**Hand-over note: instrument-line connector**

The customer builds laboratory instruments with plug-in modules. They need a straight connector from plain 1/4 in tube to the face-seal glands on their lines. They expect to take 5,000 a year.

**What it meets**
- Annealed stainless tube, 6.35 ± 0.13 mm outside, 0.89 mm wall, 200 HV at most, cut square and deburred. Tubes are pre-cut to enter 15.2 ± 0.5 mm from the connector's outer end before final tightening.
- Flat, polished glands that carry no seal of their own. Each is drawn up by a female 9/16-18 UNF nut (ASME B1.1) at 26 N m.

**Duty**
- Water, ethanol and gases up to 300 bar, and also vacuum. At four times working pressure nothing may burst or let go of the tube.
- -10 to 180 °C, with steam sterilising at 121 °C. No rust.
- A clear passage of at least 4 mm.

**Fitting and service**
- The tube side is made up on site with two open-ended wrenches and no other tools, with at most 150 N on a 150 mm wrench. It may later be undone and remade.
- An inspector must be able to check afterwards, with the line in place, that it was tightened enough.
- The face side is opened for service. The line springs back only about 1 mm and the module slides out sideways. The seal must stay in place and be replaceable.

**Size**
- At most 45 mm long before tightening, 21 mm across and 45 g, since it hangs on thin tube in a crowded panel.

**Price:** middle of the market. A leak costs them more than the connector, but they compare offers.

**Our side:** a precision-fittings shop with milling, turning, sawing, presses, heat treatment and surface finishing. Outside suppliers do forging, casting, plating, mouldings, seals and springs.

The designer's answer:

**What 300 bar does to each end**

At the tube end, pressure tries to push the tube out. On 6.35 mm tube that is 30 MPa × 31.7 mm² = 950 N, and 3.8 kN at four times pressure. At the face end the seal is about 10.5 mm across, so the gland is pushed off with 30 × 86.6 = 2.6 kN, or 10.4 kN at four times. The tube varies from 6.22 to 6.48 mm, so whatever grips it must first close a gap that changes by 0.13 mm a side.

**Gripping a plain tube with two wrenches**

Welding and flaring both need tools that the brief rules out. A polymer sleeve squeezed on the tube would have to hold by friction. A 5 mm sleeve has 100 mm² of contact, so 3.8 kN at a friction of 0.2 needs 190 MPa, far beyond a polymer. The grip has to be metal that bites.

A single metal ferrule could bite, but it would have to be hard for the tube and soft enough to bed into its seat. I split the jobs. A front ferrule in 316 seals on the body and on the tube. A harder back ferrule bites and holds. A nut drives both.

**One body between two threads**

A two-piece body would let each end be made separately, but it adds a leak path. Another 8 mm of threaded joint would also take the length from 39 to 47 mm, over the limit. So the body is one piece: a hexagon with a male thread on each side and a 4.6 mm bore, which matches the tube's own 4.57 mm.

The tube thread is 7/16-20 UNF. I estimate the final ferrule thrust at 11.6 kN, still to be tested. Between the thread root, about 9.5 mm, and the 6.5 mm socket there are 38 mm² of steel, so the stress is about 300 MPa. With 3/8-24 the root is 8.2 mm and the area 20 mm², which gives 580 MPa. The bar is cold-drawn 316 with a yield of at least 450 MPa, so the smaller thread fails.

The body's hexagon is 5/8 in, the nut's 9/16 in. Using 3/4 in for both would add about 15 g and measure 22 mm over the corners, breaking both limits.

**Spending 1.59 mm of nut travel**

One and a quarter turns at 1.27 mm pitch give 1.59 mm. The front ferrule goes first. Its seat is a 20° cone, measured from the axis, so 0.55 mm of travel closes the nose by 0.2 mm, enough for the smallest tube's 0.14 mm gap. A 45° seat would need about 2.5 times the thrust for the same squeeze at a friction of 0.15. The ferrule's own taper is 10°, so its nose touches before the rest.

When the front ferrule wedges, the back ferrule's nose runs into a 35° mouth in its rear and turns inward. I allow three quarters of a turn, 0.95 mm, for the front ferrule and the give of the parts, and the last 0.64 mm for this. That leaves 0.45 mm between the back ferrule's flange and the front ferrule. That gap must stay open, or the flange would take the thrust and the nose would stop biting. The ferrules also shorten, so I expect nearer 0.2 mm in practice.

The back ferrule is 17-4PH aged to 42 HRC, about twice the tube's hardness. It lies behind the seal and stays out of the fluid. Its nose is rounded 0.15 mm outside, where it slides, and left sharp inside, where it bites.

The nut pushes on a shoulder 15° from square. Its 9.8 mm core centres the 9.5 mm back ferrule. Silver inside keeps 316 from seizing on 316.

**A seal that survives a sideways exit**

The gland is flat, so the ring sits in the body. It is a 7.1 × 1.8 mm O-ring in a recess 1.35 mm deep. It stands 0.45 mm proud, within the 1 mm of spring-back, and is squeezed 25% when the metal faces meet.

A straight-walled recess would hold the ring by friction alone. A half dovetail, 10.3 mm at the lip and 10.8 mm near the floor, holds the 10.7 mm ring and still lets it be picked out.

A closed groove would need a face-grooving tool, which our lathe lacks. I bore the recess open to the passage instead. Pressure seats the ring on the outer wall. Vacuum pulls it inward with only 0.1 MPa × 1.35 mm = 0.14 N per mm, which the friction of its squeeze resists.

At 26 N m the gland's nut clamps with about 26 / (0.2 × 0.01429) = 9.1 kN. That puts 340 MPa on the land between 10.5 and 12 mm.

**Turning everything at 5,000 a year**

Forged blanks would still need every thread, cone and bore cut, so dies save little. All four metal pieces are turned.

- **Body and nut:** sawn from hexagon bar, whose drawn flats serve as they are. The body is turned from both ends, and each thread has a plain neck to run out into before the hexagon. Seat and socket are cut in one chucking so that they run true. Both pieces are tumbled and passivated, and the nut is then silver-plated inside.
- **Ferrules:** turned and bored from round bar in one chucking each. The front one is tumbled. The back one isn't, because tumbling would blunt its biting edge.

**Bought ring**

The O-ring is FKM, 90 Shore A. FKM covers -23 to 204 °C, while nitrile would not last at 180 °C. The hard grade resists being forced into a gap.

**Assembly**

1. Stand the body tube end up.
2. Drop in the front ferrule, nose first, then the back ferrule, nose first.
3. Run the nut on finger-tight. The ferrules are now captive.
4. Engrave a line along both hexagons, 0.1 mm deep, with a sprung carbide point dragged by the mill and lifted over the gap between them. It cuts no chips that could foul the thread.
5. Press the O-ring past its lip.

**Check against the brief**

- **Length, width, mass:** met. 39.2 mm over the proud ring, 18.3 mm over the corners, 39 g.
- **Passage:** 4.6 mm in the body, but not shown in the tube. The back ferrule's last 0.64 mm closes its nose by up to 0.45 mm a side, so the tube bore left must be worked out.
- **Tube entry:** met. 15.3 mm, and within 15.2 ± 0.5 mm at the length tolerances.
- **Tube fit:** to be tested with the largest tube. It has only 0.02 mm of clearance in the 6.5 mm bores, so a burr or a slight bend will stop it. If good tubes stick, the bores must be opened.
- **Gland thread:** met, 9/16-18 UNF.
- **Gland torque:** not met with an oiled thread. The land carries 340 MPa when the thread is dry, but an oiled one (0.15 for 0.2) brings it to 460 MPa, over the bar's yield of 450 MPa. The 12 mm face must be widened before release.
- **300 bar and vacuum:** to be tested. The face preload is 3.5 times the pressure load.
- **Four times pressure:** to be tested, and the main doubt. I estimate that the smallest tube pulls out at 3.7 to 4.1 kN, against a load of 3.65 kN. At the face, 10.4 kN exceeds the 9.1 kN preload, so the faces may part. The recess wall is only about 0.8 mm at the thread root and relies on its solid floor and the surrounding nut. Alone it would see 120 × 5.5 / 0.8 = 825 MPa. A smaller ring, which also cuts the push on the gland, and a deeper bite that still leaves the tube a 4 mm bore have to be worked out first.
- **Wrench force:** to be tested. At a friction of 0.15, thread and shoulder turn 11.6 kN into 20 N m, or 133 N. Front ferrule bar of 650 MPa yield could take 23 N m and miss the limit of 22.5 N m, so we buy that bar at 550 MPa at most.
- **Tightness check:** met, with a line and a gauge together. The gap between the hexagons closes from 5.7 to 4.1 mm, but the lengths and cones can add up to about 0.5 mm of error. With a 4.2 mm gauge alone, a nut half a turn short could pass and its tube blow out. So our shop engraves a line along nut and body at finger-tight, as the fitter has only wrenches. The inspector must find its half on the nut a quarter turn clockwise, seen from the tube. A 4.7 mm gauge, packed with each order, must then not enter the gap. It tells 1¼ turns (4.08 + 0.5 = 4.58 mm at most) from ¼ (5.35 - 0.5 = 4.85 mm at least).
- **Remaking:** 1.3 mm of nut thread is left, but the ferrules' gap of about 0.2 mm runs out sooner. How many remakes that allows, and where the line should then stand, is still to be worked out. Sealing after a remake is to be tested.
- **Temperature, fluids, rust:** met by the steels' ratings. The ring's cover the heat and ethanol, but hot water attacks common FKM, and gas let off quickly from 300 bar can split it. The buyer must name the gases and the hottest water before we settle its grade. The ring's life in repeated steam is to be tested.
- **Sideways exit:** met. The ring stands 0.45 mm proud, against 1 mm of spring-back.
- **Seal stays in and can be renewed:** to be tested. The ring can be picked out, but the smallest ring, 10.4 mm, is only 0.1 mm wider than the lip, so a gland that sticks to it might pull it out. The lip would then have to be narrower.
- **Price:** not costed.

design.py (build123d, millimetres) builds the pieces and their assembly, and ends with product, the parts list, where each made piece names the folder of its shop programs. Its other words: bodies: what moves as one, the first standing still; joins: how the copies of a body hold; joints: a tree, each at 0 in the pose drawn; after: joints that move first; stops: copies that meet at the end of a range; followers: pushed along until they touch; order: each copy with the way it comes from, and how far; show: about six seconds of the product at work; stands: false if it is held, hung or bolted down; comes_out: pulls right out; tube: a soft hose that may be pinched shut; pushed: stays until it is moved on; yearly: how many are made in a year; spec: the ratings, loads, sizes and flows of such a product; tolerances: datums, sizes and fits that matter, by piece.

FILE: design.py
"""Straight connector: 1/4 in twin-ferrule tube end to 1/4 in male O-ring face seal."""
from math import cos, radians, tan

from build123d import *


INCH = 25.4
TUBE_BORE = 6.5  # takes 1/4 in instrument tube, 6.35 +-0.13
NUT_THREAD, NUT_PITCH = 7 / 16 * INCH, INCH / 20  # 7/16-20 UNF
FACE_THREAD, FACE_PITCH = 9 / 16 * INCH, INCH / 18  # 9/16-18 UNF
THREAD_ALLOWANCE = 0.05  # to come off the male threads when they are cut (class 2A), for play and the nut's silver; the model leaves it out
HEX_CHAMFER = 60  # degrees from the axis
EDGE = 0.2  # chamfer at the mouth of the through bore
LEAD_IN = 0.5  # length of the chamfers that guide the tube into nut and back ferrule
LINE_WIDTH, LINE_DEPTH = 0.3, 0.1  # tightness line, engraved along both hexagons at finger-tight

# Body
BODY_AF = 5 / 8 * INCH
BODY_LAND, BODY_OVER = 15.6, 18.6  # the hexagon's chamfers run between these diameters
TUBE_END = 11  # its tip is inside the nut
BODY_HEX, FACE_END = 7.7, 12.7
BODY_LENGTH = TUBE_END + BODY_HEX + FACE_END
TUBE_NECK, TUBE_NECK_LENGTH = 9.3, 3
FACE_NECK, FACE_NECK_LENGTH = 12.2, 2.6
NECK_FILLET = 0.6
FACE_D = 12
BORE = 4.6
MOUTH, CONE_ANGLE = 8.4, 20  # the front ferrule's seat, held to half a degree
SOCKET_DEPTH = 7.9  # the tube stops 0.6 in from the nut's rear

# O-ring and its recess: 25% squeeze (20 to 29% at the limits) and 73% fill when the gland's flat face meets the body.
# The lathe can't groove a face, so the recess is bored and has no inner wall. Pressure seats the ring on the outer
# wall, and its squeeze holds it there under vacuum
RING_BORE, RING_CORD = 7.1, 1.8  # ISO 3601
RECESS_LIP, LIP_EDGE = 10.3, 0.1  # the lip is narrower than the smallest ring, 10.4, and keeps it captive
RECESS_DEPTH, DOVETAIL, RECESS_FILLET = 1.35, 15, 0.2  # half dovetail
RECESS_FLOOR = RECESS_LIP + 2 * (RECESS_DEPTH - LIP_EDGE) * tan(radians(DOVETAIL))

# Nut
NUT_AF = 9 / 16 * INCH
NUT_LAND, NUT_OVER = 14, 16.8
NUT_LENGTH = 12.7
COLLAR, COLLAR_LENGTH, COLLAR_FILLET = 13.6, 2.8, 0.8
NUT_COUNTERSINK = 11.7
NUT_CORE = 9.8  # the thread's minor diameter runs on to the shoulder and centres the back ferrule
NUT_THREAD_DEPTH = 8.2  # a whole turn is left after the pull-up
NUT_BORE = 6.6
SHOULDER, DRIVE_ANGLE = 2.1, 75  # coned shoulder that drives the back ferrule
NUT_CLOCK = 21  # degrees between the two hexagons at finger-tight

# Ferrules
FRONT_D, FRONT_LENGTH, FRONT_FLANGE = 9.2, 5.1, 1.2  # the flange bears the back ferrule's cam
FRONT_NOSE, FRONT_ANGLE = 7.1, 10  # slimmer than its seat, so that the nose seals first
FRONT_ROOT = FRONT_NOSE + 2 * (FRONT_LENGTH - FRONT_FLANGE) * tan(radians(FRONT_ANGLE))
FRONT_MOUTH, MOUTH_ANGLE = 7.7, 35  # cams the back ferrule into the tube
BACK_D, BACK_LENGTH, BACK_FLANGE = 9.5, 2.4, 0.8
BACK_NOSE, BACK_ANGLE = 7.1, 5  # slim, so that it closes on the tube before the softer front ferrule spreads
BACK_ROUND = 0.15  # the nose's outer edge slides on the cam; its inner edge stays sharp and bites
BACK_MOUTH = 7.1  # wider than the nut's bore, however the loose ferrule lies
BACK_ROOT = BACK_NOSE + 2 * (BACK_LENGTH - BACK_FLANGE) * tan(radians(BACK_ANGLE))
BACK_FACE = BACK_NOSE - 2 * BACK_ROUND * tan(radians(45 - BACK_ANGLE / 2))

# Turns of the nut from finger-tight, in degrees
NUT_OFF, SLACK, PULL_UP = -1620, -180, 450  # pulled up, the line's halves are a quarter turn apart and a gap gauge of 4.7 doesn't enter between the hexagons
WEDGED = 270  # the front ferrule's nose stops at the foot of its seat, and the back ferrule runs the last half turn into it


def cone(d1, d2, angle=45):
    """Length of a cone between two diameters, at an angle to its axis."""
    return abs(d1 - d2) / 2 / tan(radians(angle))


def half_section(*corners):
    """Outline of a turned piece from (diameter, z); z runs from the tube toward the seal face."""
    return Polygon(*[(d / 2, z) for d, z in corners], align=None)


def corner(sketch, d, z):
    return sketch.vertices().sort_by_distance((d / 2, z, 0))[0]


def lined_hexagon(af, clock=0):
    """Hexagon with the tightness line, which on_axis brings to the top of each piece."""
    RegularPolygon(af / 2, 6, major_radius=False)
    Rectangle(af, LINE_WIDTH, rotation=150 - clock, align=(Align.MIN, Align.CENTER), mode=Mode.SUBTRACT)
    RegularPolygon(af / 2 - LINE_DEPTH, 6, major_radius=False)  # leaves the cut only as deep as the line


def make_body():
    hex_to = TUBE_END + BODY_HEX
    crown = cone(BODY_LAND, BODY_OVER, HEX_CHAMFER)
    tube_neck, face_neck = TUBE_END - TUBE_NECK_LENGTH, hex_to + FACE_NECK_LENGTH
    floor = BODY_LENGTH - RECESS_DEPTH
    with BuildPart() as body:
        with BuildSketch():
            lined_hexagon(BODY_AF)
        extrude(amount=BODY_LENGTH)
        with BuildSketch(Plane.XZ) as outside:
            half_section(
                (0, 0), (TUBE_NECK, 0), (NUT_THREAD, cone(TUBE_NECK, NUT_THREAD)),
                (NUT_THREAD, tube_neck - cone(TUBE_NECK, NUT_THREAD)), (TUBE_NECK, tube_neck), (TUBE_NECK, TUBE_END),
                (BODY_LAND, TUBE_END), (BODY_OVER, TUBE_END + crown), (BODY_OVER, hex_to - crown), (BODY_LAND, hex_to),
                (FACE_NECK, hex_to), (FACE_NECK, face_neck), (FACE_THREAD, face_neck + cone(FACE_NECK, FACE_THREAD)),
                (FACE_THREAD, BODY_LENGTH - cone(FACE_D, FACE_THREAD)), (FACE_D, BODY_LENGTH), (0, BODY_LENGTH))
            fillet([corner(outside, TUBE_NECK, TUBE_END), corner(outside, FACE_NECK, hex_to)], NECK_FILLET)
        revolve(axis=Axis.Z, mode=Mode.INTERSECT)
        with BuildSketch(Plane.XZ) as inside:  # seat, tube socket, through bore and O-ring recess
            half_section(
                (0, 0), (MOUTH, 0), (TUBE_BORE, cone(MOUTH, TUBE_BORE, CONE_ANGLE)), (TUBE_BORE, SOCKET_DEPTH),
                (BORE, SOCKET_DEPTH), (BORE, floor - EDGE), (BORE + 2 * EDGE, floor), (RECESS_FLOOR, floor),
                (RECESS_LIP, BODY_LENGTH - LIP_EDGE), (RECESS_LIP + 2 * LIP_EDGE, BODY_LENGTH), (0, BODY_LENGTH))
            fillet(corner(inside, RECESS_FLOOR, floor), RECESS_FILLET)
        revolve(axis=Axis.Z, mode=Mode.SUBTRACT)
    return body.part


def make_nut():
    crown = cone(NUT_LAND, NUT_OVER, HEX_CHAMFER)
    thread_end = NUT_LENGTH - NUT_THREAD_DEPTH
    with BuildPart() as nut:
        with BuildSketch():
            lined_hexagon(NUT_AF, NUT_CLOCK)
        extrude(amount=NUT_LENGTH)
        with BuildSketch(Plane.XZ) as outside:
            half_section((0, 0), (COLLAR, 0), (COLLAR, COLLAR_LENGTH),
                         (NUT_OVER, COLLAR_LENGTH + cone(COLLAR, NUT_OVER, HEX_CHAMFER)),
                         (NUT_OVER, NUT_LENGTH - crown), (NUT_LAND, NUT_LENGTH), (0, NUT_LENGTH))
            fillet(corner(outside, COLLAR, 0), COLLAR_FILLET)
        revolve(axis=Axis.Z, mode=Mode.INTERSECT)
        with BuildSketch(Plane.XZ):  # tube hole, drive shoulder, core and thread
            half_section((0, 0), (NUT_BORE + 2 * LEAD_IN, 0), (NUT_BORE, LEAD_IN), (NUT_BORE, SHOULDER),
                         (NUT_CORE, SHOULDER + cone(NUT_BORE, NUT_CORE, DRIVE_ANGLE)),
                         (NUT_CORE, thread_end), (NUT_THREAD, thread_end),
                         (NUT_THREAD, NUT_LENGTH - cone(NUT_THREAD, NUT_COUNTERSINK)),
                         (NUT_COUNTERSINK, NUT_LENGTH), (0, NUT_LENGTH))
        revolve(axis=Axis.Z, mode=Mode.SUBTRACT)
    return nut.part


def make_front_ferrule():
    with BuildPart() as ferrule:
        with BuildSketch(Plane.XZ):
            half_section((FRONT_MOUTH, 0), (FRONT_D, 0), (FRONT_D, FRONT_FLANGE), (FRONT_ROOT, FRONT_FLANGE),
                         (FRONT_NOSE, FRONT_LENGTH), (TUBE_BORE, FRONT_LENGTH),
                         (TUBE_BORE, cone(TUBE_BORE, FRONT_MOUTH, MOUTH_ANGLE)))
        revolve(axis=Axis.Z)
    return ferrule.part


def make_back_ferrule():
    with BuildPart() as ferrule:
        with BuildSketch(Plane.XZ) as section:
            half_section((BACK_MOUTH, 0), (BACK_D, cone(BACK_MOUTH, BACK_D, DRIVE_ANGLE)), (BACK_D, BACK_FLANGE),
                         (BACK_ROOT, BACK_FLANGE), (BACK_NOSE, BACK_LENGTH), (TUBE_BORE, BACK_LENGTH), (TUBE_BORE, LEAD_IN))
            fillet(corner(section, BACK_NOSE, BACK_LENGTH), BACK_ROUND)
        revolve(axis=Axis.Z)
    return ferrule.part


def make_o_ring():
    with BuildPart() as ring:
        Torus((RING_BORE + RING_CORD) / 2, RING_CORD / 2)
    return ring.part


# Finger-tight: each piece touches the next. x = 0 is the body's mouth.
AXIS_Z = NUT_AF / 2 / cos(radians(30)) * cos(radians(30 - NUT_CLOCK))
FRONT_X = cone(MOUTH, FRONT_NOSE, CONE_ANGLE) - FRONT_LENGTH
CAM_AT_NOSE = BACK_FACE + 2 * BACK_ROUND * tan(radians(45 - MOUTH_ANGLE / 2))
BACK_X = FRONT_X + cone(FRONT_MOUTH, CAM_AT_NOSE, MOUTH_ANGLE) - BACK_LENGTH
NUT_X = BACK_X - cone(NUT_BORE, BACK_MOUTH, DRIVE_ANGLE) - SHOULDER
RING_X = BODY_LENGTH - RECESS_DEPTH + RING_CORD / 2


def on_axis(x, clock=0):
    return Pos(x, 0, AXIS_Z) * Rot(0, 90, 0) * Rot(0, 0, 30 + clock)


if __name__ == "__main__":
    assembly = Compound(children=[
        on_axis(0) * make_body(),  # Body-1
        on_axis(FRONT_X) * make_front_ferrule(),  # Front ferrule-1
        on_axis(BACK_X) * make_back_ferrule(),  # Back ferrule-1
        on_axis(NUT_X, NUT_CLOCK) * make_nut(),  # Nut-1
        on_axis(RING_X) * make_o_ring(),  # O-ring-1
    ])

STEEL = {"material": "stainless steel 316", "finish": "stainless steel"}
AXIS = {"at": [0, 0, AXIS_Z], "axis": [1, 0, 0]}
INSERTION = SOCKET_DEPTH - NUT_X
OFF_TRAVEL, FRONT_TRAVEL = NUT_OFF / 360 * NUT_PITCH, WEDGED / 360 * NUT_PITCH
BACK_TRAVEL = FRONT_TRAVEL + FRONT_X - BACK_X - BACK_FLANGE  # until its flange meets the front ferrule; the pull-up takes 1.59
TURN_NUT = {"joint": "nut", "grip": "Nut-1", "at": [NUT_X + NUT_LENGTH / 2, -NUT_AF / 2, AXIS_Z], "hold": "Body-1"}
WEDGES = [["Nut-1", "Body-1"], ["Nut-1", "Back ferrule-1"], ["Back ferrule-1", "Front ferrule-1"], ["Front ferrule-1", "Body-1"]]
SOCKET = [TUBE_BORE / 2, 0, SOCKET_DEPTH - 2]


def gauged(face, d, angle, ra):
    """Limits of a cone that seals or cams: the diameter where it starts, its angle, and its run-out to the bore."""
    return {"face": face, "d": d, "size": [-0.02, 0.02], "angle": [angle - 0.5, angle + 0.5], "run_out": 0.02, "ra": ra}


product = {
    "name": "Tube fitting to O-ring face seal connector, 1/4 in",
    "yearly": 5000,
    "pieces": {
        "Body": {"folder": "body", **STEEL, "threads": [
            {"male": True, "d": NUT_THREAD, "pitch": NUT_PITCH, "from": [0, 0, 0], "to": [0, 0, TUBE_END - TUBE_NECK_LENGTH]},
            {"male": True, "d": FACE_THREAD, "pitch": FACE_PITCH,
             "from": [0, 0, BODY_LENGTH - FACE_END + FACE_NECK_LENGTH], "to": [0, 0, BODY_LENGTH]}]},
        "Nut": {"folder": "nut", **STEEL, "inside": "silver", "threads": [
            {"male": False, "d": NUT_THREAD, "pitch": NUT_PITCH,
             "from": [0, 0, NUT_LENGTH - NUT_THREAD_DEPTH], "to": [0, 0, NUT_LENGTH]}]},
        "Front ferrule": {"folder": "front_ferrule", **STEEL},
        "Back ferrule": {"folder": "back_ferrule", **STEEL, "material": "stainless steel 17-4PH"},
        "O-ring": {"bought": f"ORING {RING_BORE}x{RING_CORD}", "material": "rubber FKM", "hardness": "90 Shore A", "finish": "black rubber"},
    },
    "bodies": {"body": ["Body-1", "O-ring-1"], "nut": ["Nut-1"],
               "back ferrule": ["Back ferrule-1"], "front ferrule": ["Front ferrule-1"]},
    "joins": [["O-ring-1", "Body-1", "press"]],  # pushed past the lip by thumb and picked out for renewal
    # Past finger-tight the cones close both noses onto the tube for good; they are drawn unswaged throughout
    "joints": [
        {"name": "nut", "type": "screw", "on": "body", "moves": "nut", **AXIS, "pitch": NUT_PITCH,
         "range": [NUT_OFF, PULL_UP], "comes_out": True},
        # The ferrules slide back as far as the nut lets them, and come away inside it
        {"name": "back ferrule", "type": "slide", "on": "body", "moves": "back ferrule", **AXIS,
         "range": [OFF_TRAVEL, BACK_TRAVEL], "comes_out": True, "after": {"nut": NUT_OFF}},
        {"name": "front ferrule", "type": "slide", "on": "body", "moves": "front ferrule", **AXIS,
         "range": [OFF_TRAVEL, FRONT_TRAVEL], "comes_out": True, "after": {"nut": NUT_OFF, "back ferrule": OFF_TRAVEL}}],
    "stops": [{"joint": "front ferrule", "at": FRONT_TRAVEL, "between": ["Front ferrule-1", "Body-1"]}],
    "followers": [{"joint": "back ferrule", "between": ["Back ferrule-1", "Nut-1"], "pushed": True},
                  {"joint": "front ferrule", "between": ["Front ferrule-1", "Back ferrule-1"], "pushed": True}],
    "order": [{"put": ["Body-1"]},
              {"put": ["Front ferrule-1"], "from": [-1, 0, 0], "travel": 10},
              {"put": ["Back ferrule-1"], "from": [-1, 0, 0], "travel": 10},
              {"put": ["Nut-1"], "from": [-1, 0, 0], "travel": 15},
              {"put": ["O-ring-1"], "from": [1, 0, 0], "travel": 5}],
    "show": [{"move": {"nut": -1080}, "seconds": 2}, {"move": {"nut": 0}, "seconds": 2},
             {"move": {"nut": WEDGED, "front ferrule": FRONT_TRAVEL}, "seconds": 1},
             {"move": {"nut": PULL_UP, "front ferrule": FRONT_TRAVEL}, "seconds": 1}],
    "stands": False,  # its two lines carry it
    "tolerances": {
        "Body": {"general": "ISO 2768-fH", "datums": [[FACE_D / 2 - 0.4, 0, BODY_LENGTH], SOCKET],
                 "features": [{"at": SOCKET, "size": "H9", "ra": 0.8},
                              {"at": [(RING_BORE + RING_CORD) / 2, 0, BODY_LENGTH - RECESS_DEPTH], "place": 0.02, "ra": 0.25}],
                 "cones": [gauged("seat", MOUTH, CONE_ANGLE, 0.25), gauged("dovetail", RECESS_LIP, DOVETAIL, 0.8)]},
        "Front ferrule": {"general": "ISO 2768-fH", "features": [{"at": [TUBE_BORE / 2, 0, FRONT_LENGTH / 2], "size": "H9", "ra": 0.25}],
                          "cones": [gauged("taper", FRONT_NOSE, FRONT_ANGLE, 0.25), gauged("mouth", FRONT_MOUTH, MOUTH_ANGLE, 0.4)]},
        "Back ferrule": {"general": "ISO 2768-fH", "features": [{"at": [TUBE_BORE / 2, 0, BACK_LENGTH / 2], "size": "H9", "ra": 0.4}],
                         "cones": [gauged("nose", BACK_NOSE, BACK_ANGLE, 0.4)]},
        "Nut": {"general": "ISO 2768-fH", "features": [{"at": [NUT_CORE / 2, 0, SHOULDER + 1], "size": "H10"}],
                "cones": [gauged("drive shoulder", NUT_BORE, DRIVE_ANGLE, 0.8)]}},
    "spec": {
        "size": [39, None, None], "grams": 39, "bar": 350, "range_c": [-23, 204],
        "mates": [["Body-1", "9/16-18 UNF"]],
        "wetted": ["Body-1", "Front ferrule-1", "O-ring-1"], "meets": ["water", "ethanol", "autoclave"],
        "tube": "annealed stainless, 6.35 x 0.89, 200 HV at most",
        # In use the fluid arrives inside the tube, and never touches nut or back ferrule
        "flows": [{"of": "water", "bar": 350, "in": [NUT_X + 1, 0, AXIS_Z], "out": [BODY_LENGTH - 1, 0, AXIS_Z], "bore": 4.5}],
        "loads": [{"in": "Body-1", "bar": 350}, {"joint": "nut", "newton_metres": 20}],
        "acts": [
            {"act": "slacken nut", **TURN_NUT, "from": 0, "to": SLACK, "by": WEDGES,
             "curve": [[0, 150], [-15, 20], [SLACK, 10]], "source": "estimated"},
            {"act": "push tube in to the shoulder", "mate": "1/4 in tube", "from": 0, "to": INSERTION, "hold": "Body-1",
             "by": ["tube rubs in ferrules and socket"], "curve": [[0, 0], [2, 1], [14.5, 2], [INSERTION, 5]], "source": "estimated"},
            {"act": "fitting nut finger-tight", **TURN_NUT, "from": SLACK, "to": 0, "by": WEDGES,
             "curve": [[SLACK, 10], [-15, 20], [0, 300]], "source": "estimated"},
            {"act": "swage with a wrench", **TURN_NUT, "from": 0, "to": PULL_UP, "by": [*WEDGES, "ferrules and tube yield"],
             "curve": [[0, 300], [90, 3000], [180, 10500], [270, 12500], [360, 14500], [PULL_UP, 20000]],
             "source": "makers' instructions: 1 1/4 turns; torque worked"},
            {"act": "couple the face seal", "mate": "face seal gland and nut", "from": 0, "to": 1800, "hold": "Body-1",
             "by": ["O-ring-1", "gland meets the seal face"], "curve": [[0, 10], [1640, 20], [1755, 1000], [1800, 26000]],
             "source": "SAE J1453 torque for 9/16-18; worked: 9.1 kN of preload against 3 kN from the pressure"},
            {"act": "uncouple the face seal", "mate": "face seal gland and nut", "from": 1800, "to": 0, "hold": "Body-1",
             "by": ["O-ring-1", "thread friction"], "curve": [[1800, 16000], [1755, 700], [1640, 20], [0, 10]], "source": "estimated"},
            {"act": "undo nut with a wrench", **TURN_NUT, "from": PULL_UP, "to": NUT_OFF, "by": [*WEDGES, "ferrules spring back"],
             "curve": [[PULL_UP, 8000], [400, 1500], [360, 20], [NUT_OFF, 10]], "source": "estimated"},
            {"act": "pull tube out", "mate": "1/4 in tube", "from": 0, "to": SOCKET_DEPTH, "hold": "Body-1",
             "by": ["swaged ferrule sticks in the cone"], "curve": [[0, 20], [0.5, 2], [SOCKET_DEPTH, 0]], "source": "estimated"}],
    },
}
